Laboratories and tool builders working in ultra-high vacuum need to turn a substrate stage or robot arm from outside the chamber. Heater leads, cooling tubes or a second shaft must run straight through the middle. They need a hollow magnetic rotary feedthrough.

It is turned by hand, later perhaps by a motor, endlessly both ways at 1:1. An overload must do no harm. A set angle must stay put unattended. The rear port stands still, and worn bearings must be replaceable without cutting anything open. The feedthrough stays on the chamber during bake-out.

| Item | Target or limit |
|---|---|
| Yearly volume | 150 |
| Chamber port | CF100, 100 mm bore, 16 M8 studs on 130.3 mm, standing 32 mm out |
| Rear port | CF63, 8 M8 threads on 92.2 mm |
| Load's hub | 70 mm register, 12 M5 screws on 88 mm; its face 10 to 25 mm inside the port face |
| Motor bracket | 8 M6 screws on 135 mm, 22.5° apart, from the chamber side |
| Clear bore, gaskets fitted | at least 60 mm |
| Between port faces | at most 170 mm |
| Circle swept by anything that turns outside | at most 230 mm |
| Breakaway torque | at least 35 Nm |
| Torsional stiffness | at least 12 Nm per degree |
| Holding torque when locked | at least 35 Nm |
| Load at the hub's face | 350 N axial; 7,000 N radial at rest |
| Speed without load | 150 rpm |
| Radial run-out | at most 0.02 mm |
| Bake-out, set by the chamber | 250 °C |
| Vacuum | 1e-10 mbar; helium leak below 1e-9 mbar l/s |

---

**What the numbers demand**

The radial load sits 31 mm ahead of the front bearings' middle. With the rear bearing 93.5 mm behind them, it takes 7,000 × 31 / 93.5 = 2.3 kN and the front takes 9.3 kN. The bake rules out organics in vacuum and makes unequal growth a load case. The outside air presses on the wall at 1 bar.

**1. Magnets in concentric rings, not facing discs**

Discs between radii of 40 and 67 mm would face each other over 9,080 mm². At about 0.6 T they pull at 143 kPa, or 1.3 kN along the shaft, nearly four times the axial load. In concentric rings the pulls cancel while the rings are centred. I put 40 magnets on the shaft, 40 in a hand-turned sleeve (the thimble), and a fixed tube between them.

**2. Twenty pole pairs**

Stiffness is breakaway torque × pole pairs × π/180. Ten pairs would need 69 Nm of breakaway to give 12 Nm per degree. Twenty need 34 Nm. An overload skips 18° and catches again.

The magnets are Sm2Co17, 1.08 T, rated at 300 °C. Torque goes with remanence squared, so ferrite at 0.4 T would need about 243 mm of magnet for 35 Nm, longer than the whole product may be. Blocks 40 mm long, 4 mm thick, and 6 mm wide inside and 7 mm outside give an estimated 42 Nm.

**3. Spending 2.8 mm between the magnets**

From inside to outside:
- 0.2 mm of space and a 0.4 mm can
- a 0.4 mm running gap
- the 0.8 mm wall
- a 0.4 mm running gap
- a 0.5 mm retaining lip and 0.1 mm of space.

The pole pitch is 6.9 mm at the wall, so another 0.5 mm would cut torque by about a fifth, to 33 Nm. That fails.

The 316L wall is strong enough at 0.8 mm. Air gives 0.1 × 43.8 / 0.8 = 5.5 MPa of hoop stress, and buckling is estimated above 20 bar. The rear bearing's 2.3 kN, 57 mm from the thin wall's root, bends it to about 28 MPa.

**4. A rear flange that unscrews**

The thimble's magnet assembly has an 89.2 mm bore and a CF63 flange is 114 mm across. A welded flange would trap the thimble and its bearings for good. So the flange is a ring on an M85 x 1.5 thread with 10 mm of engagement. The knife edge is on the wall's own nose, so the thread lies in air and seals nothing. An M6 dog-point screw stops the ring from unscrewing. The shaft's bearings come out with it at the front, once the six clamps are off.

**5. Bearings that survive load and bake**

One 76.2 x 88.9 mm thin-section bearing carries 5.7 kN, too little for 9.3 kN. Two carry 11.4 kN. I use a matched set of three, 17.1 kN, to leave room for unequal sharing. It locates the shaft. The rear bearing, 70 x 86 mm and 6.7 kN, floats against a 100 N wave spring that takes up growth.

The shaft is 17-4PH, which grows nearly as the 440C rings do. A 316L shaft would outgrow them by about 6e-6 × 230 K, stretching the inner rings by up to 280 MPa.

The thimble runs on two greased 101.6 x 114.3 mm bearings. A 220 N spring holds them on their shoulders. Hand and belt forces go into the fixed wall, not the shaft.

**6. Keeping the magnets out of the vacuum**

Cement, chips and trapped gas must not reach the chamber. The inner magnets sit on a 430 flux ring under a welded can of nickel alloy C-22. It is non-magnetic and grows about 2e-6 per K more than 430, so a bake stresses it along its length by at most 95 MPa. A 316L can would see about 270 MPa along its length and yield. The C-22 can's seams bend harder than the sleeve, to an estimated 270 MPa, which repeated bakes must prove.

**7. A brake that doesn't push sideways as it tightens**

A radial clamp screw would load the thimble bearings. Instead a slit bronze collar floats on one pin and closes round the fixed rear flange. With 1.4 Nm on the knob, the M5 screw pulls about 1,200 N. At a friction of 0.16 and with the least favourable contact, 4 × 0.16 × 1,200 × 0.056 = 43 Nm. Held torque still loads the bearings through the pin, by about 670 N at 42 Nm. The screw comes out for motor drive.

**8. Room for the studs**

The thimble overlaps the CF100 bolt circle. It starts 19.7 mm behind the flange, and the studs reach about 12 mm into that gap. That leaves 7.5 mm, through which M8 nuts, 6.8 mm high, go on from the side.

**Making, at 150 a year**

- Flanges, wall, thimble, cover, keepers, can, nut and brake pieces: turned from bar or pipe, with holes and slots drilled or milled. Sound wrought stock suits vacuum, and the volume doesn't call for moulds or dies.
- Wall: bored and threaded while thick, then turned thin on a mandrel.
- Shaft: journals and spigot ground in one setting, for run-out.
- Flux rings: turned, then 40 flats milled. The inner ring's keyway is spark-eroded and blind, so that the can stays shut.
- Bearing clamps and shim: laser-cut sheet.
- Front bearing seat and knife edge: finished in one setting after welding.
- Vacuum pieces: electropolished, passivated or left clean. The nut and rear thread are silvered against galling.
- Bought: magnets, bearings, springs, pins, key, screws and lock washers. Clamp screws are vented.

**Assembly**

1. Screw the rear flange onto the wall and lock it. Align the two bolt patterns, then weld the wall to the front flange. Remove the rear flange, finish the seats, leak-test and clean.
2. Cement the magnets to both flux rings and bake them dry. Weld on the can and leak-test it.
3. Load the thimble with its bearing, keepers and magnet ring. Screw on the end cover with the second bearing, then lay in the brake collar.
4. Slide the thimble over the empty wall, where no inner magnets pull it aside.
5. Fit the thimble spring and rear flange. Lock the flange through the cover's window and the collar's slit. Fit the brake screw.
6. Build the shaft with front bearings, key, canned magnets, nut and rear bearing.
7. Put in the shaft spring and a shim that leaves the front set 0.04 mm proud. Insert the shaft from the front on a guide bar and tighten six clamps through the output holes.
8. Measure run-out and torque, bake, and repeat the leak test.

**Check against the brief**

| Target | Verdict |
|---|---|
| Ports, load hub, bracket | Met: CF100 and CF63 patterns; 70 mm register, 12 M5 on 88 mm; 8 M6 on 135 mm; hub face 18.3 mm inside, within 10 to 25 mm |
| Bore 60 mm | Met: 68.3 mm, about 63.7 mm inside a common CF63 gasket |
| Port faces 170 mm | Met: 150.7 mm |
| Swept circle 230 mm | Met: about 206 mm over the brake knob |
| Breakaway 35 Nm | To be tested; estimate 42 Nm |
| Stiffness 12 Nm per degree | To be tested; 42 × 20 × π/180 = 14.7 |
| Locked 35 Nm | To be tested; 43 Nm if friction is 0.16 |
| Axial 350 N | To be tested; with the spring's 100 N, 75 N per clamp, levered to as much as 196 N, about 185 MPa in each vented M1.6 screw |
| Radial 7,000 N | To be tested; bearings have margin if the front three share evenly (17.1 kN for 9.3 kN; rear 6.7 kN for 2.3 kN), but the shaft's rear journal is only 0.86 mm thick. The front bearings' shares and the journal's bending have to be worked out first |
| 150 rpm | To be tested; drag estimated below 10 W at 200 rpm |
| Run-out 0.02 mm | To be tested |
| 250 °C bake | To be tested |
| Vacuum and leak rate | To be tested |

**Trade-offs I accept**

- The radial rating holds only at rest, not together with the speed.
- Above roughly 160 to 185 °C the thimble bearings' seats outgrow their 0.1 mm of play and stretch the inner rings, to roughly 100 MPa at 250 °C. This one stays open: the seats stretch the rings by 0.04 to 0.06 mm, and the internal clearance that the bearings need for it must be worked out and specified before release.
- Breakaway takes 42 / 0.134 = 313 N at each of two hands on the thimble.
- The brake knob stands 7 mm behind the rear port face, so wide equipment there must clear it.
- Each wall and rear flange stay a numbered pair, because the lock hole is drilled with both together.

design.py (build123d, millimetres) builds the pieces and their assembly, and ends with product, the parts list, where each made piece names the folder of its shop programs. Its other words: bodies: what moves as one, the first standing still; joins: how the copies of a body hold; joints: a tree, each at 0 in the pose drawn; holds_by: the pair that keeps a setting, or hand, or load; stops: copies that meet at the end of a range; couples: gears, screws, belts and cables; order: each copy with the way it comes from, and how far; show: about six seconds of the product at work; stands: false if it is held, hung or bolted down; mounted: what a wall, door or bench holds; comes_out: pulls right out; part_of: the larger machine; carries: the load of its use; yearly: how many are made in a year; spec: the ratings, loads, sizes and flows of such a product.

FILE: design.py
"""Hollow magnetically coupled rotary feedthrough: CF100 in front, CF63 behind, 40 Nm."""
import math

from build123d import *


BORE = 68.3  # clear bore
LENGTH = 150.7  # between the flange faces
EDGE, BREAK = 0.5, 0.3  # chamfers on outer edges, and at seats and holes
LEAD_IN = 1  # cone ahead of a buried bearing seat
PLAY, TIGHT = 0.06, 0.02  # of sliding fits, and of press fits
SLIP = 0.02  # of bearing rings that stand still; those that turn are pressed or clamped
FLOAT = 0.05  # round the rear bearing, which a spring must slide dry
AIR_FLOAT = 0.1  # inside the thimble bearings, whose seats outgrow them in a bake

# Thin-section bearings: bore, outside, width, balls
FRONT_ID, FRONT_OD, FRONT_W, FRONT_BALLS = 76.2, 88.9, 6.35, 47  # in vacuum
FRONT_SET = 3
REAR_ID, REAR_OD, REAR_W, REAR_BALLS = 70, 86, 8, 35  # in vacuum, floating
AIR_ID, AIR_OD, AIR_W, AIR_BALLS = 101.6, 114.3, 6.35, 62  # under the thimble

# Knife-edge seals, CF100 and CF63
CF100_RECESS, CF100_KNIFE, CF100_PCD, CF100_BOLTS, CF100_HOLE = 120.6, 115.3, 130.3, 16, 8.4
CF63_RECESS, CF63_KNIFE, CF63_PCD, CF63_BOLTS, CF63_THREAD = 82.5, 77.2, 92.2, 8, 8
KNIFE_TIP, SEAL_FLOOR, KNIFE_ANGLE = 0.65, 1.2, 20
LEAK_R = 1  # half-round leak-test grooves

# Front flange
FLANGE_D, FLANGE_T = 151.6, 19.8
RIM_LINE_W, RIM_LINE_DEPTH = 0.5, 0.3  # fine groove round the middle of the rim
MOUTH_D, LEDGE_D, LEDGE_Z = 101.5, 96, 3.2
BRACKET_PCD, BRACKET_HOLES, BRACKET_FIRST, BRACKET_SINK_D = 135, 8, 202.5, 10.5  # counterbores for a motor bracket
BRACKET_HOLE, BRACKET_SINK = 6.6, 10
HUB_D, HUB_L = 95, 10  # enters the wall's neck
WELD_LIP, WELD_LIP_D, WELD_RELIEF_W, WELD_RELIEF_D = 1, 87.6, 2, 90.8

# Bearing clamps
CLAMPS, CLAMP_PCD = 6, 92.1
CLAMP_D, CLAMP_T, CLAMP_FLAT, CLAMP_HOLE = 5.5, 1.5, 1.7, 1.8
CLAMP_SCREW, CLAMP_HEAD, CLAMP_KEY = 1.6, 3, 1.5
CLAMP_SCREW_L, CLAMP_VENT, CLAMP_TAP = 5, 0.5, 4.5
SHIM_OD, SHIM_ID, SHIM_T = 88.7, 86.7, 0.5  # 0.5 to 0.9 in steps of 0.05, chosen for each set of bearings
NIP = 0.04  # the shim makes the set stand so far proud under the clamps

# Vacuum wall; its nose carries the CF63 knife edge, like the insert of a rotatable flange
NECK_D, NECK_L = 105, 21.2
WALL_ID, WALL_OD, WALL_ROOT, AIR_SEAT_L = 86.8, 88.4, 1, 7
NOSE_THREAD, NOSE_PITCH, NOSE_L, NOSE_LAND = 85, 1.5, 35.5, 20
NOSE_RELIEF_D, NOSE_RELIEF_W = 82.6, 3

# Rear flange: it screws onto the wall's nose after the thimble has passed
REAR_FLANGE_D, REAR_FLANGE_T, REAR_LIP, DRUM_D = 114, 17.5, 2, 112  # the lip keeps the brake collar on its drum
REAR_PILOT_L, REAR_RELIEF_D = 19.5, 85.4
REAR_TAP = 16  # full thread for M8 x 30 bolts
SPANNER_PCD, SPANNER_HOLES, SPANNER_HOLE, SPANNER_DEPTH = 102, 2, 5, 6

# Shaft
OUTPUT_D, OUTPUT_T, OUTPUT_OUT = 95, 7.5, 18.3
OUTPUT_PCD, OUTPUT_HOLES, OUTPUT_THREAD = 88, 12, 5
SPIGOT_D, SPIGOT_H, COLLAR_D = 70, 1.4, 81.5
ROTOR_BORE, NUT_THREAD, NUT_PITCH, NUT_RELIEF_D, NUT_RELIEF_W = 73, 72, 1, 70.5, 2
KEY_W, KEY_L, KEY_EDGE, KEY_SEAT = 4, 20, 0.2, 1.5  # a DIN 6885 key, seated shallow in the thin wall
KEYWAY, KEYWAY_L, KEYWAY_R = 2.9, 24, 0.65
VENT_D = 1.2

# Magnetic coupling: poles alternate round each rotor
POLES, MAGNET_L, MAGNET_PLAY = 40, 40, 0.1
INNER_W, INNER_T, INNER_SEAT_R = 6, 4, 38.4
OUTER_W, OUTER_T, OUTER_SEAT_R = 7, 4, 49.2
RUNNING_GAP, LIP_T, LIP_L, KEEPER_T = 0.4, 0.5, 2, 2.5
CAN_T, CHEEK_T = 0.4, 3.5  # the can is welded to the inner flux ring's two cheeks
SPACER_D = 80.5
NUT_D, NUT_L, NUT_BOSS_D, NUT_BOSS_L = 83, 6.5, 75.5, 0.8
NUT_SLOTS, NUT_SLOT_FIRST, NUT_SLOT_W, NUT_SLOT_DEPTH = 4, 45, 6, 2.5  # for a hook spanner

# Thimble, and the end cover that forms its rear band
THIMBLE_D, THIMBLE_L, THIMBLE_FACE_D, THIMBLE_BEVEL = 134, 78.2, 124, 0.5
SEAM = 0.3  # stays open, so that the cover screws clamp the flux ring and its keepers
THIMBLE_BORE, THIMBLE_WEB_D = 116, 111.5
COVER_D, COVER_L, COVER_LIP_D, COVER_CONE_L = 145, 32, 135.5, 10.5
COVER_BORE, COVER_WEB_D, COVER_MOUTH_D, HUB_GAP = 98, 110, 115.5, 1.5
COVER_PCD, COVER_SCREWS, COVER_SCREW, COVER_SCREW_L, COVER_TAP = 126, 4, 4, 20, 9
COVER_HEAD, COVER_KEY, COVER_HOLE, COVER_SINK_D, COVER_SINK = 7, 3, 4.5, 8, 19
WASHER_OD, WASHER_W, WASHER_T = 7.6, 1.5, 0.9  # DIN 127
PINS, PIN_PCD, PIN_FIRST, PIN_D, PIN_L, PIN_IN = 2, 107.5, 45, 5, 20, 12  # ISO 8734
PIN_HOLE_L, PIN_SLIP_D, PIN_SLIP_L, PIN_CLEAR_D = 14, 5.1, 6.5, 5.5

# Brake: a slit collar floats in the end cover on one pin, and a thumb screw on the far side draws it shut on the rear flange
BRAKE_ANGLE, BRAKE_OD, BRAKE_W, BRAKE_SLIT, BRAKE_R = 45, 136, 11, 7, 62.5
BRAKE_PLAY, BRAKE_END_PLAY, BRAKE_SLOT_L, BRAKE_RECESS_D = 0.2, 0.4, 6, 137.5
BRAKE_D, BRAKE_PITCH, BRAKE_L, BRAKE_THREAD_L, BRAKE_OFF = 5, 0.8, 22, 14, 0.4
BRAKE_HOLE, BRAKE_SINK_D, BRAKE_SEAT, WINDOW_GAP = 5.5, 8, 11, 5
STEM_D, STEM_L, KNOB_D, KNOB_T, KNURLS, KNURL = 7.5, 48, 30, 8, 60, 0.5

# Set screws that lock the two large threads; the rear flange's goes in through the brake collar's slit
LOCK_D, LOCK_PITCH, LOCK_L, LOCK_KEY = 6, 1, 16, 3
DOG_D, DOG_L, DOG_HOLE, DOG_DEPTH = 3.9, 3.2, 4, 2.5  # its ISO 4028 point enters the wall's nose
NUT_LOCK_D, NUT_LOCK_PITCH, NUT_LOCK_L, NUT_LOCK_KEY, TIP_D, TIP_L = 3, 0.5, 5, 1.5, 1.4, 0.7

# Wave springs: outside, bore, sheet, fitted height
WAVES = 5
SHAFT_SPRING_OD, SHAFT_SPRING_ID, SHAFT_SPRING_T, SHAFT_SPRING_H = 85.5, 79.5, 0.6, 2  # 3.5 free
AIR_SPRING_OD, AIR_SPRING_ID, AIR_SPRING_T, AIR_SPRING_H = 108, 102.2, 0.9, 3  # 5.6 free

# Stations along the axis, from the front flange's face
AXIS_H = FLANGE_D / 2
X_THIMBLE = 39.5
X_MAGNETS = 52
RING_L = MAGNET_L + 2 * MAGNET_PLAY
X_FRONT = LEDGE_Z - NIP
X_SPACER = X_FRONT + FRONT_SET * FRONT_W
X_AIR_FRONT = FLANGE_T + NECK_L
X_CAN = X_MAGNETS - CHEEK_T
X_KEY = (X_SPACER + X_CAN) / 2
X_RING_END = X_MAGNETS + RING_L
X_NUT = X_RING_END + CHEEK_T
X_REAR_BEARING = X_NUT + NUT_L
X_COVER = X_THIMBLE + THIMBLE_L + SEAM
X_AIR_REAR = LENGTH - REAR_FLANGE_T - AIR_SPRING_H - AIR_W
X_BRAKE = LENGTH - REAR_LIP - BRAKE_END_PLAY - BRAKE_W / 2

# Sizes that follow, each from its own piece's origin
KNIFE_SLOPE = math.tan(math.radians(KNIFE_ANGLE))
BOLT_STEP = 360 / CF100_BOLTS
FRONT_BORE, REAR_BORE, REAR_JOURNAL_D = FRONT_OD + SLIP, REAR_OD + FLOAT, REAR_ID + TIGHT
AIR_SEAT_D, AIR_BORE, PIN_HOLE_D = AIR_ID - AIR_FLOAT, AIR_OD - TIGHT, PIN_D - TIGHT
FRONT_FLOOR = X_SPACER + SHIM_T
HUB_END = FLANGE_T + HUB_L
WALL_L = LENGTH - FLANGE_T
WALL_SEAT = X_REAR_BEARING - EDGE - FLANGE_T
WALL_FLOOR = X_REAR_BEARING + REAR_W + SHAFT_SPRING_H - FLANGE_T
WALL_SHOULDER = WALL_L - NOSE_L
NOSE_D = CF63_RECESS - PLAY
NOSE_STEP = WALL_L - NOSE_LAND
NOSE_CREST = NOSE_STEP - (NOSE_THREAD - NOSE_D) / 2
REAR_THREAD_END = REAR_PILOT_L + NOSE_RELIEF_W
COLLAR_END = OUTPUT_OUT + X_FRONT
JOURNAL_END = OUTPUT_OUT + X_SPACER - LEAD_IN
THREAD_START = OUTPUT_OUT + X_NUT
REAR_JOURNAL = OUTPUT_OUT + X_REAR_BEARING - EDGE
THREAD_END = REAR_JOURNAL - NUT_PITCH
SHAFT_L = OUTPUT_OUT + X_REAR_BEARING + REAR_W
KEY_Z = OUTPUT_OUT + X_KEY
KEY_FLOOR = ROTOR_BORE / 2 - KEY_SEAT
VENTS = (JOURNAL_END + KEY_Z - KEY_L / 2) / 2, KEY_Z, THREAD_START - NUT_RELIEF_W / 2
NUT_LOCK_Z = (NUT_L - NUT_BOSS_L) / 2
SPACER_L, CAN_L = X_CAN - X_SPACER, X_NUT - X_CAN
ROTOR_D = WALL_ID - 2 * RUNNING_GAP
CAN_BORE = ROTOR_D - 2 * CAN_T
CHEEK_D = CAN_BORE - PLAY
KEEPER_BORE = WALL_OD + 2 * RUNNING_GAP
OUTER_LIP_D = KEEPER_BORE + 2 * LIP_T
OUTER_RING_D = THIMBLE_BORE - 0.1  # room for its nickel plate
THIMBLE_SEAT = X_AIR_FRONT + AIR_W - X_THIMBLE
THIMBLE_FLOOR = X_MAGNETS - KEEPER_T - X_THIMBLE
COVER_SPIGOT_L = X_COVER - X_RING_END - KEEPER_T
COVER_STEP = LENGTH - NOSE_L - HUB_GAP - X_COVER
COVER_FLOOR = X_AIR_REAR - X_COVER
COVER_SEAT = COVER_FLOOR + AIR_W
BRAKE_FLOOR = X_BRAKE - BRAKE_W / 2 - BRAKE_END_PLAY - X_COVER
BRAKE_BORE = DRUM_D + BRAKE_PLAY
UP = (Align.CENTER, Align.CENTER, Align.MIN)


def section(*corners):
    """Half section of a turned piece, from (diameter, z) corners."""
    Polygon(*[(d / 2, z) for d, z in corners], align=None)


def rims(piece, *corners):
    """The circular edges at these (diameter, z) corners."""
    return [edge for edge in piece.edges().filter_by(GeomType.CIRCLE) for d, z in corners
            if abs(2 * edge.radius - d) < 0.001 and abs(edge.arc_center.Z - z) < 0.001]


def radial(angle, radius, z):
    """A place on a piece's round side, with z pointing outward."""
    return Rot(0, 0, angle) * Location((radius, 0, z), (0, 90, 0))


def knife(tip_d, outer_d):
    """A CF knife edge as (diameter, depth): inner foot, tip, end of the outer flank."""
    return [(tip_d - 2 * (SEAL_FLOOR - KNIFE_TIP) * KNIFE_SLOPE, SEAL_FLOOR), (tip_d, KNIFE_TIP),
            (outer_d, KNIFE_TIP + (outer_d - tip_d) / 2 * KNIFE_SLOPE)]


def weld_lip(seam, way):
    """A thin lip at the inside weld, and the relief groove behind it."""
    lip, relief = seam + way * WELD_LIP, seam + way * (WELD_LIP + WELD_RELIEF_W)
    return [(WELD_LIP_D, seam), (WELD_LIP_D, lip), (WELD_RELIEF_D, lip), (WELD_RELIEF_D, relief), (WALL_ID, relief)]


def make_front_flange():  # CF100; its face is z = 0
    hub = HUB_D - PLAY
    with BuildPart() as flange:
        with BuildSketch(Plane.XZ):
            section((FRONT_BORE, LEDGE_Z), (LEDGE_D, LEDGE_Z), (MOUTH_D, SEAL_FLOOR), *knife(CF100_KNIFE, CF100_RECESS),
                    (CF100_RECESS, 0), (FLANGE_D, 0), (FLANGE_D, FLANGE_T), (hub, FLANGE_T), (hub, HUB_END),
                    *weld_lip(HUB_END, -1), (WALL_ID, FRONT_FLOOR), (FRONT_BORE, FRONT_FLOOR))
        revolve(axis=Axis.Z)
        chamfer(rims(flange, (FLANGE_D, 0), (FLANGE_D, FLANGE_T), (hub, HUB_END)), EDGE)
        chamfer(rims(flange, (FRONT_BORE, LEDGE_Z)), BREAK)
        with BuildSketch(Plane.XZ):  # line round the rim
            with Locations((FLANGE_D / 2, FLANGE_T / 2)):
                Rectangle(2 * RIM_LINE_DEPTH, RIM_LINE_W)
        revolve(axis=Axis.Z, mode=Mode.SUBTRACT)
        with Locations(Rot(180, 0, 0)):
            with PolarLocations(CF100_PCD / 2, CF100_BOLTS, BOLT_STEP / 2):
                CounterSinkHole(CF100_HOLE / 2, CF100_HOLE / 2 + BREAK, counter_sink_angle=90)
            with PolarLocations(BRACKET_PCD / 2, BRACKET_HOLES, -BRACKET_FIRST, -BRACKET_HOLES * BOLT_STEP):
                CounterBoreHole(BRACKET_HOLE / 2, BRACKET_SINK_D / 2, BRACKET_SINK)
            with PolarLocations(CLAMP_PCD / 2, CLAMPS):
                Hole(CLAMP_SCREW / 2, LEDGE_Z + CLAMP_TAP)
        with BuildSketch(Plane.XZ.offset(CF100_RECESS / 2 - LEAK_R)):  # leak-test grooves
            Circle(LEAK_R)
        groove = extrude(amount=(FLANGE_D - CF100_KNIFE) / 2, mode=Mode.SUBTRACT)
        mirror(groove, Plane.XZ, mode=Mode.SUBTRACT)
    return flange.part


def make_vacuum_wall():
    seat_end, relief_end = NECK_L + AIR_SEAT_L, WALL_SHOULDER + NOSE_RELIEF_W
    edge = [(d, WALL_L - depth) for d, depth in reversed(knife(CF63_KNIFE, NOSE_D))]  # CF63 knife edge
    with BuildPart() as wall:
        with BuildSketch(Plane.XZ):
            section((HUB_D, HUB_L), (HUB_D, 0), (NECK_D, 0), (NECK_D, NECK_L), (AIR_SEAT_D, NECK_L), (AIR_SEAT_D, seat_end),
                    (WALL_OD, seat_end), (WALL_OD, WALL_SHOULDER), (NOSE_RELIEF_D, WALL_SHOULDER),
                    (NOSE_RELIEF_D, relief_end), (NOSE_THREAD, relief_end), (NOSE_THREAD, NOSE_CREST), (NOSE_D, NOSE_STEP), *edge,
                    (BORE, WALL_L - SEAL_FLOOR), (BORE, WALL_FLOOR), (REAR_BORE, WALL_FLOOR), (REAR_BORE, WALL_SEAT),
                    (WALL_ID, WALL_SEAT - LEAD_IN), *reversed(weld_lip(HUB_L, 1)))
        revolve(axis=Axis.Z)
        chamfer(rims(wall, (HUB_D, 0), (AIR_SEAT_D, seat_end)), EDGE)
        chamfer(rims(wall, (WALL_OD, WALL_SHOULDER)), BREAK)
        chamfer(rims(wall, (WALL_OD, seat_end)), WALL_ROOT)
        with Locations(radial(BRAKE_ANGLE, NOSE_D / 2, X_BRAKE - FLANGE_T)):
            Hole(DOG_HOLE / 2, DOG_DEPTH)
    return wall.part


def make_rear_flange():  # CF63 bolt ring; its face is z = 0
    with BuildPart() as flange:
        with BuildSketch(Plane.XZ):
            section((CF63_RECESS, 0), (REAR_FLANGE_D, 0), (REAR_FLANGE_D, REAR_LIP), (DRUM_D, REAR_LIP), (DRUM_D, REAR_FLANGE_T),
                    (AIR_SEAT_D, REAR_FLANGE_T), (AIR_SEAT_D, NOSE_L), (NOSE_THREAD, NOSE_L), (NOSE_THREAD, REAR_THREAD_END),
                    (REAR_RELIEF_D, REAR_THREAD_END), (REAR_RELIEF_D, REAR_PILOT_L), (CF63_RECESS, REAR_PILOT_L))
        revolve(axis=Axis.Z)
        chamfer(rims(flange, (REAR_FLANGE_D, 0), (DRUM_D, REAR_FLANGE_T), (AIR_SEAT_D, NOSE_L)), EDGE)
        chamfer(rims(flange, (CF63_RECESS, REAR_PILOT_L)), BREAK)
        with PolarLocations(CF63_PCD / 2, CF63_BOLTS, 180 / CF63_BOLTS):
            Hole(CF63_THREAD / 2, REAR_TAP)
        with PolarLocations(SPANNER_PCD / 2, SPANNER_HOLES):
            Hole(SPANNER_HOLE / 2, SPANNER_DEPTH)
        with Locations(radial(-BRAKE_ANGLE, DRUM_D / 2, LENGTH - X_BRAKE)):
            CounterSinkHole(LOCK_D / 2, LOCK_D / 2 + BREAK, DRUM_D / 2, 90)
        with BuildSketch(Plane.XZ):  # leak-test grooves
            Circle(LEAK_R)
        extrude(amount=REAR_FLANGE_D, both=True, mode=Mode.SUBTRACT)
    return flange.part


def make_shaft():  # the output face is z = 0
    body, relief = ROTOR_BORE - PLAY, THREAD_START - NUT_RELIEF_W
    with BuildPart() as shaft:
        with BuildSketch(Plane.XZ):
            section((BORE, -SPIGOT_H), (SPIGOT_D, -SPIGOT_H), (SPIGOT_D, 0), (OUTPUT_D, 0), (OUTPUT_D, OUTPUT_T),
                    (COLLAR_D, OUTPUT_T), (COLLAR_D, COLLAR_END), (FRONT_ID, COLLAR_END), (FRONT_ID, JOURNAL_END),
                    (body, JOURNAL_END), (body, relief), (NUT_RELIEF_D, relief), (NUT_RELIEF_D, THREAD_START),
                    (NUT_THREAD, THREAD_START), (NUT_THREAD, THREAD_END), (REAR_JOURNAL_D, REAR_JOURNAL),
                    (REAR_JOURNAL_D, SHAFT_L), (BORE, SHAFT_L))
        revolve(axis=Axis.Z)
        chamfer(rims(shaft, (OUTPUT_D, OUTPUT_T)), EDGE)
        chamfer(rims(shaft, (OUTPUT_D, 0), (FRONT_ID, JOURNAL_END), (REAR_JOURNAL_D, SHAFT_L)), BREAK)
        with PolarLocations(OUTPUT_PCD / 2, OUTPUT_HOLES):
            Hole(OUTPUT_THREAD / 2, OUTPUT_T)
        with BuildSketch(Plane.YZ.offset(KEY_FLOOR)):  # key seat
            with Locations((0, KEY_Z)):
                SlotOverall(KEY_L, KEY_W, rotation=90)
        extrude(amount=KEY_W, mode=Mode.SUBTRACT)
        with Locations([radial(0, body / 2, z) for z in VENTS]):  # keyway, key seat and thread relief vent inward
            Hole(VENT_D / 2, body / 2)
    return shaft.part


def make_inner_flux_ring():  # a spool with a flat for each magnet; its keyed hub bears on the front bearings
    with BuildPart() as ring:
        with BuildSketch():
            RegularPolygon(INNER_SEAT_R, POLES, major_radius=False)
        extrude(amount=CAN_L)
        with Locations((0, 0, 0), (0, 0, CAN_L - CHEEK_T)):
            Cylinder(CHEEK_D / 2, CHEEK_T, align=UP)
        with Locations((0, 0, -SPACER_L)):
            Cylinder(SPACER_D / 2, SPACER_L, align=UP)
        Hole(ROTOR_BORE / 2)
        chamfer(rims(ring, (ROTOR_BORE, -SPACER_L)), BREAK)
        with BuildSketch(Plane.XY.offset(-SPACER_L)), Locations((ROTOR_BORE / 2, 0)):
            RectangleRounded(2 * KEYWAY, KEY_W, KEYWAY_R)
        extrude(amount=KEYWAY_L, mode=Mode.SUBTRACT)
    return ring.part


def make_magnet_can():  # seals the inner magnets off from the vacuum
    with BuildPart() as can:
        Cylinder(ROTOR_D / 2, CAN_L, align=UP)
        Hole(CAN_BORE / 2)
    return can.part


def make_keeper_nut():  # clamps the rotor stack; undone, it pushes the rear bearing off by its inner ring
    back = NUT_L - NUT_BOSS_L
    with BuildPart() as nut:
        with BuildSketch(Plane.XZ):
            section((NUT_THREAD, 0), (NUT_D, 0), (NUT_D, back), (NUT_BOSS_D, back), (NUT_BOSS_D, NUT_L), (NUT_THREAD, NUT_L))
        revolve(axis=Axis.Z)
        chamfer(rims(nut, (NUT_D, 0), (NUT_D, back)), BREAK)
        with BuildSketch(), PolarLocations(NUT_D / 2, NUT_SLOTS, NUT_SLOT_FIRST):
            RectangleRounded(2 * NUT_SLOT_DEPTH, NUT_SLOT_W, NUT_SLOT_W / 4)
        extrude(amount=NUT_L, mode=Mode.SUBTRACT)
        with Locations(radial(0, NUT_D / 2, NUT_LOCK_Z)):
            Hole(NUT_LOCK_D / 2, NUT_D / 2)
    return nut.part


def make_bearing_shim():
    with BuildPart() as shim:
        Cylinder(SHIM_OD / 2, SHIM_T, align=UP)
        Hole(SHIM_ID / 2)
    return shim.part


def make_bearing_clamp():
    with BuildPart() as clamp:
        with BuildSketch():
            Circle(CLAMP_D / 2)
            Circle(CLAMP_HOLE / 2, mode=Mode.SUBTRACT)
            with Locations((CLAMP_FLAT + CLAMP_D / 2, 0)):
                Rectangle(CLAMP_D, CLAMP_D, mode=Mode.SUBTRACT)
        extrude(amount=CLAMP_T)
    return clamp.part


def make_thimble():
    with BuildPart() as thimble:
        with BuildSketch(Plane.XZ):
            section((AIR_BORE, 0), (THIMBLE_FACE_D, 0), (THIMBLE_D, THIMBLE_BEVEL), (THIMBLE_D, THIMBLE_L),
                    (THIMBLE_BORE, THIMBLE_L), (THIMBLE_BORE, THIMBLE_FLOOR), (THIMBLE_WEB_D, THIMBLE_FLOOR),
                    (THIMBLE_WEB_D, THIMBLE_SEAT), (AIR_BORE, THIMBLE_SEAT))
        revolve(axis=Axis.Z)
        chamfer(rims(thimble, (AIR_BORE, 0), (THIMBLE_BORE, THIMBLE_L)), EDGE)
        chamfer(rims(thimble, (THIMBLE_D, THIMBLE_BEVEL), (THIMBLE_D, THIMBLE_L)), BREAK)
        with Locations((0, 0, THIMBLE_L)), PolarLocations(COVER_PCD / 2, COVER_SCREWS):
            Hole(COVER_SCREW / 2, COVER_TAP)
    return thimble.part


def make_end_cover():  # its face at the seam is z = 0
    spigot = THIMBLE_BORE - PLAY
    with BuildPart() as cover:
        with BuildSketch(Plane.XZ):
            section((COVER_BORE, -COVER_SPIGOT_L), (spigot, -COVER_SPIGOT_L), (spigot, 0), (COVER_LIP_D, 0),
                    (COVER_D, COVER_CONE_L), (COVER_D, COVER_L), (BRAKE_RECESS_D, COVER_L), (BRAKE_RECESS_D, BRAKE_FLOOR),
                    (COVER_MOUTH_D, BRAKE_FLOOR), (COVER_MOUTH_D, COVER_SEAT + LEAD_IN), (AIR_BORE, COVER_SEAT),
                    (AIR_BORE, COVER_FLOOR), (COVER_WEB_D, COVER_FLOOR), (COVER_WEB_D, COVER_STEP), (COVER_BORE, COVER_STEP))
        revolve(axis=Axis.Z)
        chamfer(rims(cover, (spigot, -COVER_SPIGOT_L), (COVER_D, COVER_L), (BRAKE_RECESS_D, COVER_L)), EDGE)
        chamfer(rims(cover, (COVER_LIP_D, 0)), BREAK)
        with Locations((0, 0, COVER_L)), PolarLocations(COVER_PCD / 2, COVER_SCREWS):
            CounterBoreHole(COVER_HOLE / 2, COVER_SINK_D / 2, COVER_SINK)
        with Locations(Location((0, 0, BRAKE_FLOOR), (0, 0, BRAKE_ANGLE))):
            with Locations((BRAKE_R - WINDOW_GAP, -WINDOW_GAP)):  # window for the thumb screw and the lock screw
                Box(COVER_D / 2, COVER_D / 2, COVER_L, align=Align.MIN, mode=Mode.SUBTRACT)
            with Locations((-BRAKE_R, 0)):
                Hole(PIN_HOLE_D / 2, PIN_HOLE_L)
        with Locations((0, 0, -COVER_SPIGOT_L)), PolarLocations(PIN_PCD / 2, PINS, PIN_FIRST):
            Hole(PIN_SLIP_D / 2, PIN_SLIP_L)
    return cover.part


def make_brake_collar():  # its middle plane is z = 0
    with BuildPart() as collar:
        Cylinder(BRAKE_OD / 2, BRAKE_W)
        Hole(BRAKE_BORE / 2)
        chamfer(rims(collar, (BRAKE_OD, -BRAKE_W / 2), (BRAKE_OD, BRAKE_W / 2)), EDGE)
        with BuildSketch():
            with Locations((BRAKE_R, 0)):
                Rectangle(BRAKE_OD - BRAKE_BORE, BRAKE_SLIT)
            with Locations((-BRAKE_R, 0)):
                SlotOverall(BRAKE_SLOT_L, PIN_D + PLAY)
        extrude(amount=BRAKE_W, both=True, mode=Mode.SUBTRACT)
        for side, d in (1, BRAKE_HOLE), (-1, BRAKE_D):  # clear on one side of the slit, tapped on the other
            seat = Plane((BRAKE_R, side * BRAKE_SEAT, 0), (1, 0, 0), (0, side, 0))
            with BuildSketch(seat), Locations((BRAKE_SINK_D / 2, 0)):
                SlotCenterToCenter(BRAKE_SINK_D, BRAKE_SINK_D)
            extrude(amount=BRAKE_R, mode=Mode.SUBTRACT)
            with Locations(seat):
                Hole(d / 2, BRAKE_SEAT)
    return collar.part


def make_brake_screw():  # its shoulder is z = 0
    top = STEM_L + KNOB_T
    with BuildPart() as screw:
        with BuildSketch(Plane.XZ):
            section((0, -BRAKE_L), (BRAKE_D, -BRAKE_L), (BRAKE_D, 0), (STEM_D, 0), (STEM_D, STEM_L), (KNOB_D, STEM_L), (KNOB_D, top), (0, top))
        revolve(axis=Axis.Z)
        chamfer(rims(screw, (BRAKE_D, -BRAKE_L), (KNOB_D, STEM_L), (KNOB_D, top)), EDGE)
        with Locations((0, 0, STEM_L)), PolarLocations(KNOB_D / 2, KNURLS):
            Box(KNURL, KNURL, KNOB_T, (0, 0, 45), UP, Mode.SUBTRACT)
    return screw.part


def make_outer_flux_ring():  # return path and magnetic shield, with a flat for each magnet
    with BuildPart() as ring:
        with BuildSketch():
            Circle(OUTER_RING_D / 2)
            RegularPolygon(OUTER_SEAT_R, POLES, major_radius=False, mode=Mode.SUBTRACT)
        extrude(amount=RING_L)
        chamfer(rims(ring, (OUTER_RING_D, 0), (OUTER_RING_D, RING_L)), EDGE)
        with Locations((0, 0, RING_L)), PolarLocations(PIN_PCD / 2, PINS, PIN_FIRST):
            Hole(PIN_HOLE_D / 2, PIN_HOLE_L)
    return ring.part


def make_outer_keeper():  # the face that meets the flux ring is z = 0
    with BuildPart() as keeper:
        with BuildSketch(Plane.XZ):
            section((KEEPER_BORE, -KEEPER_T), (OUTER_RING_D, -KEEPER_T), (OUTER_RING_D, 0), (OUTER_LIP_D, 0),
                    (OUTER_LIP_D, LIP_L), (KEEPER_BORE, LIP_L))
        revolve(axis=Axis.Z)
        chamfer(rims(keeper, (OUTER_RING_D, -KEEPER_T), (KEEPER_BORE, -KEEPER_T)), EDGE)
        with PolarLocations(PIN_PCD / 2, PINS):
            Hole(PIN_CLEAR_D / 2)
    return keeper.part


def make_magnet(width, thick):  # magnetised through its thickness
    with BuildPart() as magnet:
        Box(thick, width, MAGNET_L, align=UP)
        chamfer(magnet.edges(), BREAK)
    return magnet.part


def make_bearing(bore, outside, width, count):
    """Outer ring, inner ring, and the balls in their cage."""
    pitch, ball = (bore + outside) / 2, (outside - bore) / 4
    rings = []
    for small, large in (pitch + 0.6 * ball, outside), (bore, pitch - 0.6 * ball):
        with BuildPart() as ring:
            with BuildSketch(Plane.XZ) as profile:
                section((small, 0), (large, 0), (large, width), (small, width))
                chamfer(profile.vertices(), BREAK)
                with Locations((pitch / 2, width / 2)):
                    Circle(0.52 * ball, mode=Mode.SUBTRACT)
            revolve(axis=Axis.Z)
        rings.append(ring.part)
    with BuildPart() as balls:
        with BuildSketch(Plane.XZ):
            with Locations((pitch / 2, width / 2 - 0.2 * ball)):
                Rectangle(0.35 * ball, 0.8 * ball)
        revolve(axis=Axis.Z)
        with Locations((0, 0, width / 2)), PolarLocations(pitch / 2, count):
            Sphere(ball / 2)
    return *rings, balls.part


def make_wave_spring(outside, bore, sheet, height):
    rise = (height - sheet) / 2
    turns = [math.radians(a) for a in range(0, 360, 5)]
    waves = [Edge.make_spline([(d / 2 * math.cos(a), d / 2 * math.sin(a), rise + rise * math.cos(WAVES * a)) for a in turns],
                              periodic=True) for d in (bore, outside)]
    with BuildPart() as spring:
        extrude(Face.make_surface_from_curves(*waves), amount=sheet, dir=(0, 0, 1))
    return spring.part


def make_cap_screw(d, length, head, socket, vent=0):  # ISO 4762
    with BuildPart() as screw:
        with BuildSketch(Plane.XZ):
            section((0, -length), (d, -length), (d, 0), (head, 0), (head, d), (0, d))
        revolve(axis=Axis.Z)
        chamfer(rims(screw, (head, d), (d, -length)), d / 10)
        with BuildSketch(Plane.XY.offset(d)):
            RegularPolygon(socket / 2, 6, major_radius=False)
        extrude(amount=-0.55 * d, mode=Mode.SUBTRACT)
        if vent:  # lets the blind hole pump down
            Hole(vent / 2)
    return screw.part


def make_set_screw(d, length, key, tip_d, tip_l, dog=False):  # with a dog point, or a hole for a soft tip; that end is z = 0
    with BuildPart() as screw:
        with Locations((0, 0, tip_l)):
            Cylinder(d / 2, length - tip_l, align=UP)
            chamfer(screw.edges().filter_by(GeomType.CIRCLE), d / 10)
            Cylinder(tip_d / 2, 2 * tip_l, mode=Mode.ADD if dog else Mode.SUBTRACT)
        with BuildSketch(Plane.XY.offset(length)):
            RegularPolygon(key / 2, 6, major_radius=False)
        extrude(amount=-key - 0.5, mode=Mode.SUBTRACT)
    return screw.part


def make_silver_tip():
    with BuildPart() as tip:
        Cylinder(TIP_D / 2, 2 * TIP_L, align=UP)
        chamfer(rims(tip, (TIP_D, 0)), TIP_D / 10)
    return tip.part


def make_lock_washer():  # pressed flat
    with BuildPart() as washer:
        Cylinder(WASHER_OD / 2, WASHER_T, align=UP)
        Hole(WASHER_OD / 2 - WASHER_W)
        with Locations(Location((WASHER_OD / 2, 0, 0), (30, 0, 0))):  # split
            Box(WASHER_OD / 2, BREAK, WASHER_OD, mode=Mode.SUBTRACT)
    return washer.part


def make_key():
    with BuildPart() as key:
        with BuildSketch():
            SlotOverall(KEY_L, KEY_W)
        extrude(amount=KEY_W)
        chamfer(key.edges().filter_by(Plane.XY), KEY_EDGE)
    return key.part


def make_drive_pin():
    with BuildPart() as pin:
        Cylinder(PIN_D / 2, PIN_L, align=UP)
        chamfer(pin.edges().filter_by(GeomType.CIRCLE), PIN_D / 10)
    return pin.part


def at(x):
    """A station on the product's axis, with a piece's z along it."""
    return Location((x, 0, AXIS_H), (0, 90, 0))


def around(x, radius, count, first=0):
    return [at(x) * place for place in PolarLocations(radius, count, first)]


COLLAR = at(X_BRAKE) * Rot(0, 0, BRAKE_ANGLE)
LOCK = COLLAR * radial(0, NOSE_D / 2 - DOG_DEPTH, 0)
NUT_LOCK = at(X_NUT) * radial(0, NUT_THREAD / 2, NUT_LOCK_Z)
BRAKE = COLLAR * Location((BRAKE_R, BRAKE_SEAT + BRAKE_OFF, 0), (-90, 0, 0))
BRAKE_ON = 360 * BRAKE_OFF / BRAKE_PITCH
BRAKE_OUT = BRAKE_ON - 360 * (BRAKE_L - BRAKE_SEAT) / BRAKE_PITCH

if __name__ == "__main__":
    flip = Rot(180, 0, 0)
    front_outer, front_inner, front_balls = make_bearing(FRONT_ID, FRONT_OD, FRONT_W, FRONT_BALLS)
    rear_outer, rear_inner, rear_balls = make_bearing(REAR_ID, REAR_OD, REAR_W, REAR_BALLS)
    air_outer, air_inner, air_balls = make_bearing(AIR_ID, AIR_OD, AIR_W, AIR_BALLS)
    front, air = [at(X_FRONT + n * FRONT_W) for n in range(FRONT_SET)], [at(X_AIR_FRONT), at(X_AIR_REAR)]
    inner_magnet, outer_magnet = make_magnet(INNER_W, INNER_T), make_magnet(OUTER_W, OUTER_T)
    inner_poles = around(X_MAGNETS + MAGNET_PLAY, INNER_SEAT_R + INNER_T / 2, POLES, 180 / POLES)
    outer_poles = around(X_MAGNETS + MAGNET_PLAY, OUTER_SEAT_R - OUTER_T / 2, POLES, 180 / POLES)
    pins = [*around(X_RING_END - PIN_IN, PIN_PCD / 2, PINS, PIN_FIRST), *around(X_COVER + BRAKE_FLOOR - PIN_IN, BRAKE_R, 1, BRAKE_ANGLE + 180)]
    clamp, outer_keeper, pin = make_bearing_clamp(), make_outer_keeper(), make_drive_pin()
    clamp_screw = make_cap_screw(CLAMP_SCREW, CLAMP_SCREW_L, CLAMP_HEAD, CLAMP_KEY, CLAMP_VENT)
    cover_screw, washer = make_cap_screw(COVER_SCREW, COVER_SCREW_L, COVER_HEAD, COVER_KEY), make_lock_washer()
    cover_sinks = around(X_COVER + COVER_L - COVER_SINK, COVER_PCD / 2, COVER_SCREWS)
    shaft_spring = make_wave_spring(SHAFT_SPRING_OD, SHAFT_SPRING_ID, SHAFT_SPRING_T, SHAFT_SPRING_H)
    air_spring = make_wave_spring(AIR_SPRING_OD, AIR_SPRING_ID, AIR_SPRING_T, AIR_SPRING_H)
    assembly = Compound(children=[
        at(0) * make_front_flange(),  # Front flange-1
        at(FLANGE_T) * make_vacuum_wall(),  # Vacuum wall-1
        at(LENGTH) * flip * make_rear_flange(),  # Rear flange-1
        LOCK * make_set_screw(LOCK_D, LOCK_L, LOCK_KEY, DOG_D, DOG_L, dog=True),  # Flange lock screw-1
        at(X_SPACER) * make_bearing_shim(),  # Bearing shim-1
        at(-OUTPUT_OUT) * make_shaft(),  # Shaft-1
        *[place * front_outer for place in front],  # Front bearing outer ring
        *[place * front_inner for place in front],  # Front bearing inner ring
        *[place * front_balls for place in front],  # Front bearing balls
        *[place * clamp for place in around(LEDGE_Z - CLAMP_T, CLAMP_PCD / 2, CLAMPS)],  # Bearing clamp
        *[place * flip * clamp_screw for place in around(LEDGE_Z - CLAMP_T, CLAMP_PCD / 2, CLAMPS)],  # Clamp screw
        at(X_KEY) * radial(0, KEY_FLOOR, 0) * make_key(),  # Key-1
        at(X_CAN) * make_inner_flux_ring(),  # Inner flux ring-1
        *[place * inner_magnet for place in inner_poles],  # Inner magnet
        at(X_CAN) * make_magnet_can(),  # Magnet can-1
        at(X_NUT) * make_keeper_nut(),  # Keeper nut-1
        NUT_LOCK * make_set_screw(NUT_LOCK_D, NUT_LOCK_L, NUT_LOCK_KEY, TIP_D, TIP_L),  # Nut lock screw-1
        NUT_LOCK * make_silver_tip(),  # Nut lock tip-1
        at(X_REAR_BEARING) * rear_outer,  # Rear bearing outer ring-1
        at(X_REAR_BEARING) * rear_inner,  # Rear bearing inner ring-1
        at(X_REAR_BEARING) * rear_balls,  # Rear bearing balls-1
        at(X_REAR_BEARING + REAR_W) * shaft_spring,  # Shaft wave spring-1
        at(X_THIMBLE) * make_thimble(),  # Thimble-1
        at(X_MAGNETS) * outer_keeper,  # Outer keeper-1
        at(X_RING_END) * Rot(0, 0, PIN_FIRST) * flip * outer_keeper,  # Outer keeper-2
        at(X_MAGNETS) * make_outer_flux_ring(),  # Outer flux ring-1
        *[place * outer_magnet for place in outer_poles],  # Outer magnet
        *[place * pin for place in pins],  # Drive pin
        at(X_COVER) * make_end_cover(),  # End cover-1
        *[place * washer for place in cover_sinks],  # Lock washer
        *[place * Pos(0, 0, WASHER_T) * cover_screw for place in cover_sinks],  # Cover screw
        COLLAR * make_brake_collar(),  # Brake collar-1
        BRAKE * make_brake_screw(),  # Brake screw-1
        *[place * air_outer for place in air],  # Thimble bearing outer ring
        *[place * air_inner for place in air],  # Thimble bearing inner ring
        *[place * air_balls for place in air],  # Thimble bearing balls
        at(X_AIR_REAR + AIR_W) * air_spring,  # Thimble wave spring-1
    ])


def copies(name, count):
    return [f"{name}-{n + 1}" for n in range(count)]


def bearing(name, n):
    return [f"{name} bearing {part}-{n}" for part in ("outer ring", "inner ring", "balls")]


def bearing_pieces(name, bought, grams):
    return {f"{name} bearing {part}": {"bought": bought, "material": "stainless steel 440C", "finish": "ground steel", "grams": g}
            for part, g in zip(("outer ring", "inner ring", "balls"), grams)}


def made(folder, material="stainless steel 316L", finish="polished stainless steel", **more):
    return {"folder": folder, "material": material, "finish": finish, **more}


def thread(male, d, pitch, start, end):
    return [{"male": male, "d": d, "pitch": pitch, "from": [0, 0, start], "to": [0, 0, end]}]


def from_rear(names, travel):
    return {"put": names, "from": [1, 0, 0], "travel": travel}


def from_front(names, travel):
    return {"put": names, "from": [-1, 0, 0], "travel": travel}


def from_side(name, count, reach, first=0, lift=0):
    """Copies that go in from all round, toward the axis and then back along it by lift."""
    turns = [math.radians(first + 360 * n / count) for n in range(count)]
    return [{"put": [copy], "path": [[-lift, 0, 0]] * bool(lift) + [[0, reach * math.sin(a), -reach * math.cos(a)]]}
            for copy, a in zip(copies(name, count), turns)]


product = {
    "name": "Hollow magnetic rotary feedthrough",
    "yearly": 150,
    "pieces": {
        "Front flange": made("front_flange"),
        "Vacuum wall": made("vacuum_wall", threads=thread(True, NOSE_THREAD, NOSE_PITCH, NOSE_CREST, WALL_SHOULDER + NOSE_RELIEF_W)),
        # Its thread and pilot bore are silvered against galling
        "Rear flange": made("rear_flange", "stainless steel 304L", threads=thread(False, NOSE_THREAD, NOSE_PITCH, NOSE_L, REAR_THREAD_END)),
        # The shaft grows as its bearings do in a bake, and its thin rear journal bears the radial rating
        "Shaft": made("shaft", "stainless steel 17-4PH", threads=thread(True, NUT_THREAD, NUT_PITCH, THREAD_END, THREAD_START)),
        "Inner flux ring": made("inner_flux_ring", "stainless steel 430", "stainless steel"),
        "Magnet can": made("magnet_can", "nickel alloy C-22", "nickel"),  # non-magnetic, and grows nearly as its flux ring does in a bake
        "Keeper nut": made("keeper_nut", finish="silver", threads=thread(False, NUT_THREAD, NUT_PITCH, 0, NUT_L)),
        "Bearing clamp": made("bearing_clamp", "stainless steel 17-4PH"),
        "Bearing shim": made("bearing_shim", finish="stainless steel"),
        "Thimble": made("thimble", "stainless steel 304"),
        "End cover": made("end_cover", "stainless steel 304"),
        "Outer flux ring": made("outer_flux_ring", "mild steel S235", "nickel"),
        "Outer keeper": made("outer_keeper", "stainless steel 304", "stainless steel"),
        "Brake collar": made("brake_collar", "bronze CuSn12", "bronze",
                             threads=[{"male": False, "d": BRAKE_D, "pitch": BRAKE_PITCH,
                                       "from": [BRAKE_R, -BRAKE_SLIT / 2, 0], "to": [BRAKE_R, -BRAKE_SEAT, 0]}]),
        "Brake screw": made("brake_screw", "stainless steel 303", "stainless steel",
                            threads=thread(True, BRAKE_D, BRAKE_PITCH, -BRAKE_L, BRAKE_THREAD_L - BRAKE_L)),
        "Inner magnet": {"bought": "block magnet Sm2Co17 40 x 6 x 4, 1.08 T, 300 C",
                         "material": "magnet SmCo", "finish": "dark grey steel", "grams": 8},
        "Outer magnet": {"bought": "block magnet Sm2Co17 40 x 7 x 4, 1.08 T, 300 C",
                         "material": "magnet SmCo", "finish": "dark grey steel", "grams": 9.3},
        **bearing_pieces("Front", "thin section bearing 76.2 x 88.9 x 6.35, radial, 5.7 kN, stainless, WS2 dry film, matched", (25, 24, 7)),
        **bearing_pieces("Rear", "thin section bearing 70 x 86 x 8, radial, 6.7 kN, stainless, WS2 dry film", (38, 35, 11)),
        **bearing_pieces("Thimble", "thin section bearing 101.6 x 114.3 x 6.35, radial, 7.5 kN, stainless, PFPE grease", (33, 31, 9)),
        "Shaft wave spring": {"bought": "wave spring washer 85.5 x 79.5 x 0.6, free height 3.5, 100 N",
                              "material": "stainless spring steel 17-7PH", "finish": "bright steel", "grams": 4},
        "Thimble wave spring": {"bought": "wave spring washer 108 x 102.2 x 0.9, free height 5.6, 220 N",
                                "material": "stainless spring steel 17-7PH", "finish": "bright steel", "grams": 7},
        "Key": {"bought": "parallel key DIN6885 A 4 x 4 x 20, stainless A4",
                "material": "stainless steel 316", "finish": "stainless steel", "grams": 2.4},
        "Drive pin": {"bought": "hardened dowel pin 5 m6 x 20, steel, ISO 8734",
                      "material": "hardened steel, 60 HRC", "finish": "ground steel", "grams": 3.1},
        "Clamp screw": {"bought": "vented socket cap screw M1.6 x 5, ISO 4762, A4", "material": "stainless steel 316",
                        "finish": "stainless steel", "grams": 0.2, "threads": thread(True, CLAMP_SCREW, 0.35, 0, -CLAMP_SCREW_L)},
        "Cover screw": {"bought": "ISO4762 M4x20", "material": "stainless steel 304", "finish": "stainless steel"},
        "Lock washer": {"bought": "spring lock washer M4, DIN 127 B, 4.1 x 7.6 x 0.9, stainless",
                        "material": "stainless spring steel 301", "finish": "stainless steel", "grams": 0.2},
        "Nut lock screw": {"bought": "set screw with silver tip M3 x 5, socket 1.5, A4", "material": "stainless steel 316",
                           "finish": "stainless steel", "grams": 0.15, "threads": thread(True, NUT_LOCK_D, NUT_LOCK_PITCH, TIP_L, NUT_LOCK_L)},
        "Nut lock tip": {"bought": "set screw with silver tip M3 x 5, socket 1.5, A4", "material": "silver", "finish": "silver", "grams": 0.02},
        "Flange lock screw": {"bought": "set screw with dog point M6 x 16, ISO 4028, A4", "material": "stainless steel 316",
                              "finish": "stainless steel", "grams": 2.3, "threads": thread(True, LOCK_D, LOCK_PITCH, DOG_L, LOCK_L)},
    },
    "bodies": {
        "envelope": ["Front flange-1", "Vacuum wall-1", "Rear flange-1"],
        "outer rotor": ["Thimble-1", "End cover-1", "Outer flux ring-1", "Brake collar-1", *copies("Outer keeper", 2),
                        *copies("Outer magnet", POLES), *copies("Drive pin", PINS + 1), *copies("Cover screw", COVER_SCREWS),
                        *copies("Lock washer", COVER_SCREWS), *copies("Thimble bearing outer ring", 2)],
        "inner rotor": ["Shaft-1", "Key-1", "Inner flux ring-1", "Magnet can-1", "Keeper nut-1", "Nut lock screw-1",
                        "Nut lock tip-1", *copies("Inner magnet", POLES), *copies("Front bearing inner ring", FRONT_SET),
                        "Rear bearing inner ring-1"],
        "brake": ["Brake screw-1"],
    },
    "joins": [
        # TIG: the lips all round inside, stitches outside. The wall's own rear flange is screwed home and locked for this,
        # and the jig lines up the two bolt patterns
        ["Vacuum wall-1", "Front flange-1", "weld"],
        ["Magnet can-1", "Inner flux ring-1", "weld"],  # pulsed laser round both ends, between copper chills; helium tested
        # Each magnet clings to its flat, bedded in ceramic cement that is baked dry at 250 C
        *[[name, f"{side} flux ring-1", "glue"] for side in ("Inner", "Outer") for name in copies(f"{side} magnet", POLES)],
        ["Rear bearing inner ring-1", "Shaft-1", "press"],
        ["Thimble bearing outer ring-1", "Thimble-1", "press"],
        ["Thimble bearing outer ring-2", "End cover-1", "press"],
        *[[name, "Outer flux ring-1", "press"] for name in copies("Drive pin", PINS)],
        ["Drive pin-3", "End cover-1", "press"],
    ],
    "joints": [
        {"name": "thimble", "type": "hinge", "on": "envelope", "moves": "outer rotor", "at": [X_AIR_FRONT, 0, AXIS_H], "axis": [1, 0, 0],
         "holds_by": ["Brake collar-1", "Rear flange-1"]},
        {"name": "shaft", "type": "hinge", "on": "envelope", "moves": "inner rotor", "at": [X_FRONT, 0, AXIS_H], "axis": [1, 0, 0]},
        {"name": "brake", "type": "screw", "on": "outer rotor", "moves": "brake", "at": tuple(BRAKE.position),
         "axis": tuple(-BRAKE.z_axis.direction), "pitch": BRAKE_PITCH, "range": [BRAKE_OUT, BRAKE_ON], "comes_out": True},
    ],
    # The shoulder seats here; about one more turn bends the collar shut, and 1.4 Nm on the knob then holds over 40 Nm
    "stops": [{"joint": "brake", "at": BRAKE_ON, "between": ["Brake screw-1", "Brake collar-1"]}],
    "couples": [{"follows": "shaft", "drive": "thimble", "ratio": 1, "between": ["Inner magnet-1", "Outer magnet-1"]}],
    "order": [
        {"put": ["Front flange-1"]},
        from_rear(["Vacuum wall-1"], 20),
        {"group": "outer rotor", "steps": [
            {"put": ["Thimble-1"]},
            from_front(bearing("Thimble", 1), 15),
            {"group": "magnet ring", "steps": [
                {"put": ["Outer flux ring-1"]},
                from_rear(copies("Drive pin", PINS), 15),
                *[from_rear(copies("Outer magnet", POLES)[pole::2], 55) for pole in (0, 1)],  # north inward, then south
                from_front(["Outer keeper-1"], 15),
                from_rear(["Outer keeper-2"], 15)]},
            from_rear(["@magnet ring"], 80),
            {"group": "cover", "steps": [{"put": ["End cover-1"]}, from_rear(["Drive pin-3"], 30), from_rear(bearing("Thimble", 2), 30)]},
            from_rear(["@cover"], 30),
            from_rear(copies("Lock washer", COVER_SCREWS), 25),
            from_rear(copies("Cover screw", COVER_SCREWS), 45),
            from_rear(["Brake collar-1"], 20)]},
        from_rear(["@outer rotor"], 120),  # over the empty wall, so that no magnets pull it aside
        {"group": "rear end", "steps": [{"put": ["Rear flange-1"]}, from_front(["Thimble wave spring-1"], 25)]},
        from_rear(["@rear end"], 40),
        {"put": ["Flange lock screw-1"], "from": tuple(LOCK.z_axis.direction), "travel": 40},
        {"put": ["Brake screw-1"], "from": tuple(BRAKE.z_axis.direction), "travel": 60},
        from_front(["Shaft wave spring-1"], 120),
        from_front(["Bearing shim-1"], 30),
        {"group": "inner rotor", "steps": [
            {"put": ["Shaft-1"]},
            *[from_rear(bearing("Front", n + 1), 115) for n in range(FRONT_SET)],
            {"put": ["Key-1"], "from": [0, 0, -1], "travel": 15},
            {"group": "canned magnets", "steps": [
                {"put": ["Inner flux ring-1"]},
                *from_side("Inner magnet", POLES, 15, first=180 / POLES),
                from_rear(["Magnet can-1"], 55)]},
            from_rear(["@canned magnets"], 95),
            from_rear(["Keeper nut-1"], 25),
            {"put": ["Nut lock screw-1", "Nut lock tip-1"], "from": [0, 0, -1], "travel": 15},
            from_rear(bearing("Rear", 1), 15)]},
        from_front(["@inner rotor"], 120),  # on a guide bar through the bores of shaft and nose
        # Clamps and screws pass behind the output flange; a ball-end key reaches through its holes
        *from_side("Bearing clamp", CLAMPS, 40, lift=6),
        *from_side("Clamp screw", CLAMPS, 40, lift=8),
    ],
    "show": [{"move": {"thimble": 360}, "seconds": 3.5, "steady": True}, {"move": {"thimble": 210}, "seconds": 1.5},
             {"move": {"brake": BRAKE_ON}, "seconds": 1}],
    "carries": [{"on": ["Shaft-1"], "newtons": 415, "way": [-1, 0, 0]}],
    "stands": False,
    "mounted": ["Front flange-1"],
    "part_of": "vacuum chamber",
    "spec": {
        "mates": [["Front flange-1", "CF100 flange", [0, 0, AXIS_H], [-1, 0, 0]],
                  ["Rear flange-1", "CF63 flange", [LENGTH, 0, AXIS_H], [1, 0, 0]],
                  ["Shaft-1", "PCD 88"]],
        "size": [SPIGOT_H + OUTPUT_OUT + X_BRAKE + KNOB_D / 2, None, FLANGE_D],
        "vacuum": ["Front flange-1", "Vacuum wall-1", "Shaft-1", "Magnet can-1", "Inner flux ring-1", "Keeper nut-1",
                   "Nut lock screw-1", "Nut lock tip-1", "Key-1", "Shaft wave spring-1", "Bearing shim-1", *bearing("Rear", 1),
                   *[name for n in range(FRONT_SET) for name in bearing("Front", n + 1)],
                   *copies("Bearing clamp", CLAMPS), *copies("Clamp screw", CLAMPS)],
        "mbar": 1e-10, "bake_c": 250, "rpm": 200,  # the speed is that without load
        "work": [{"drive": "thimble", "by": "hand", "out": "shaft", "travel": 360}],
        "loads": [{"joint": "shaft", "newton_metres": 40},  # breakaway
                  {"on": "Shaft-1", "newtons": 415, "way": [-1, 0, 0]},
                  {"on": "Shaft-1", "newtons": 8000, "way": [0, 0, -1], "at": [OUTPUT_T / 2 - OUTPUT_OUT, 0, AXIS_H]},  # static
                  {"in": "Vacuum wall-1", "bar": 1}],  # the air presses from outside
    },
}
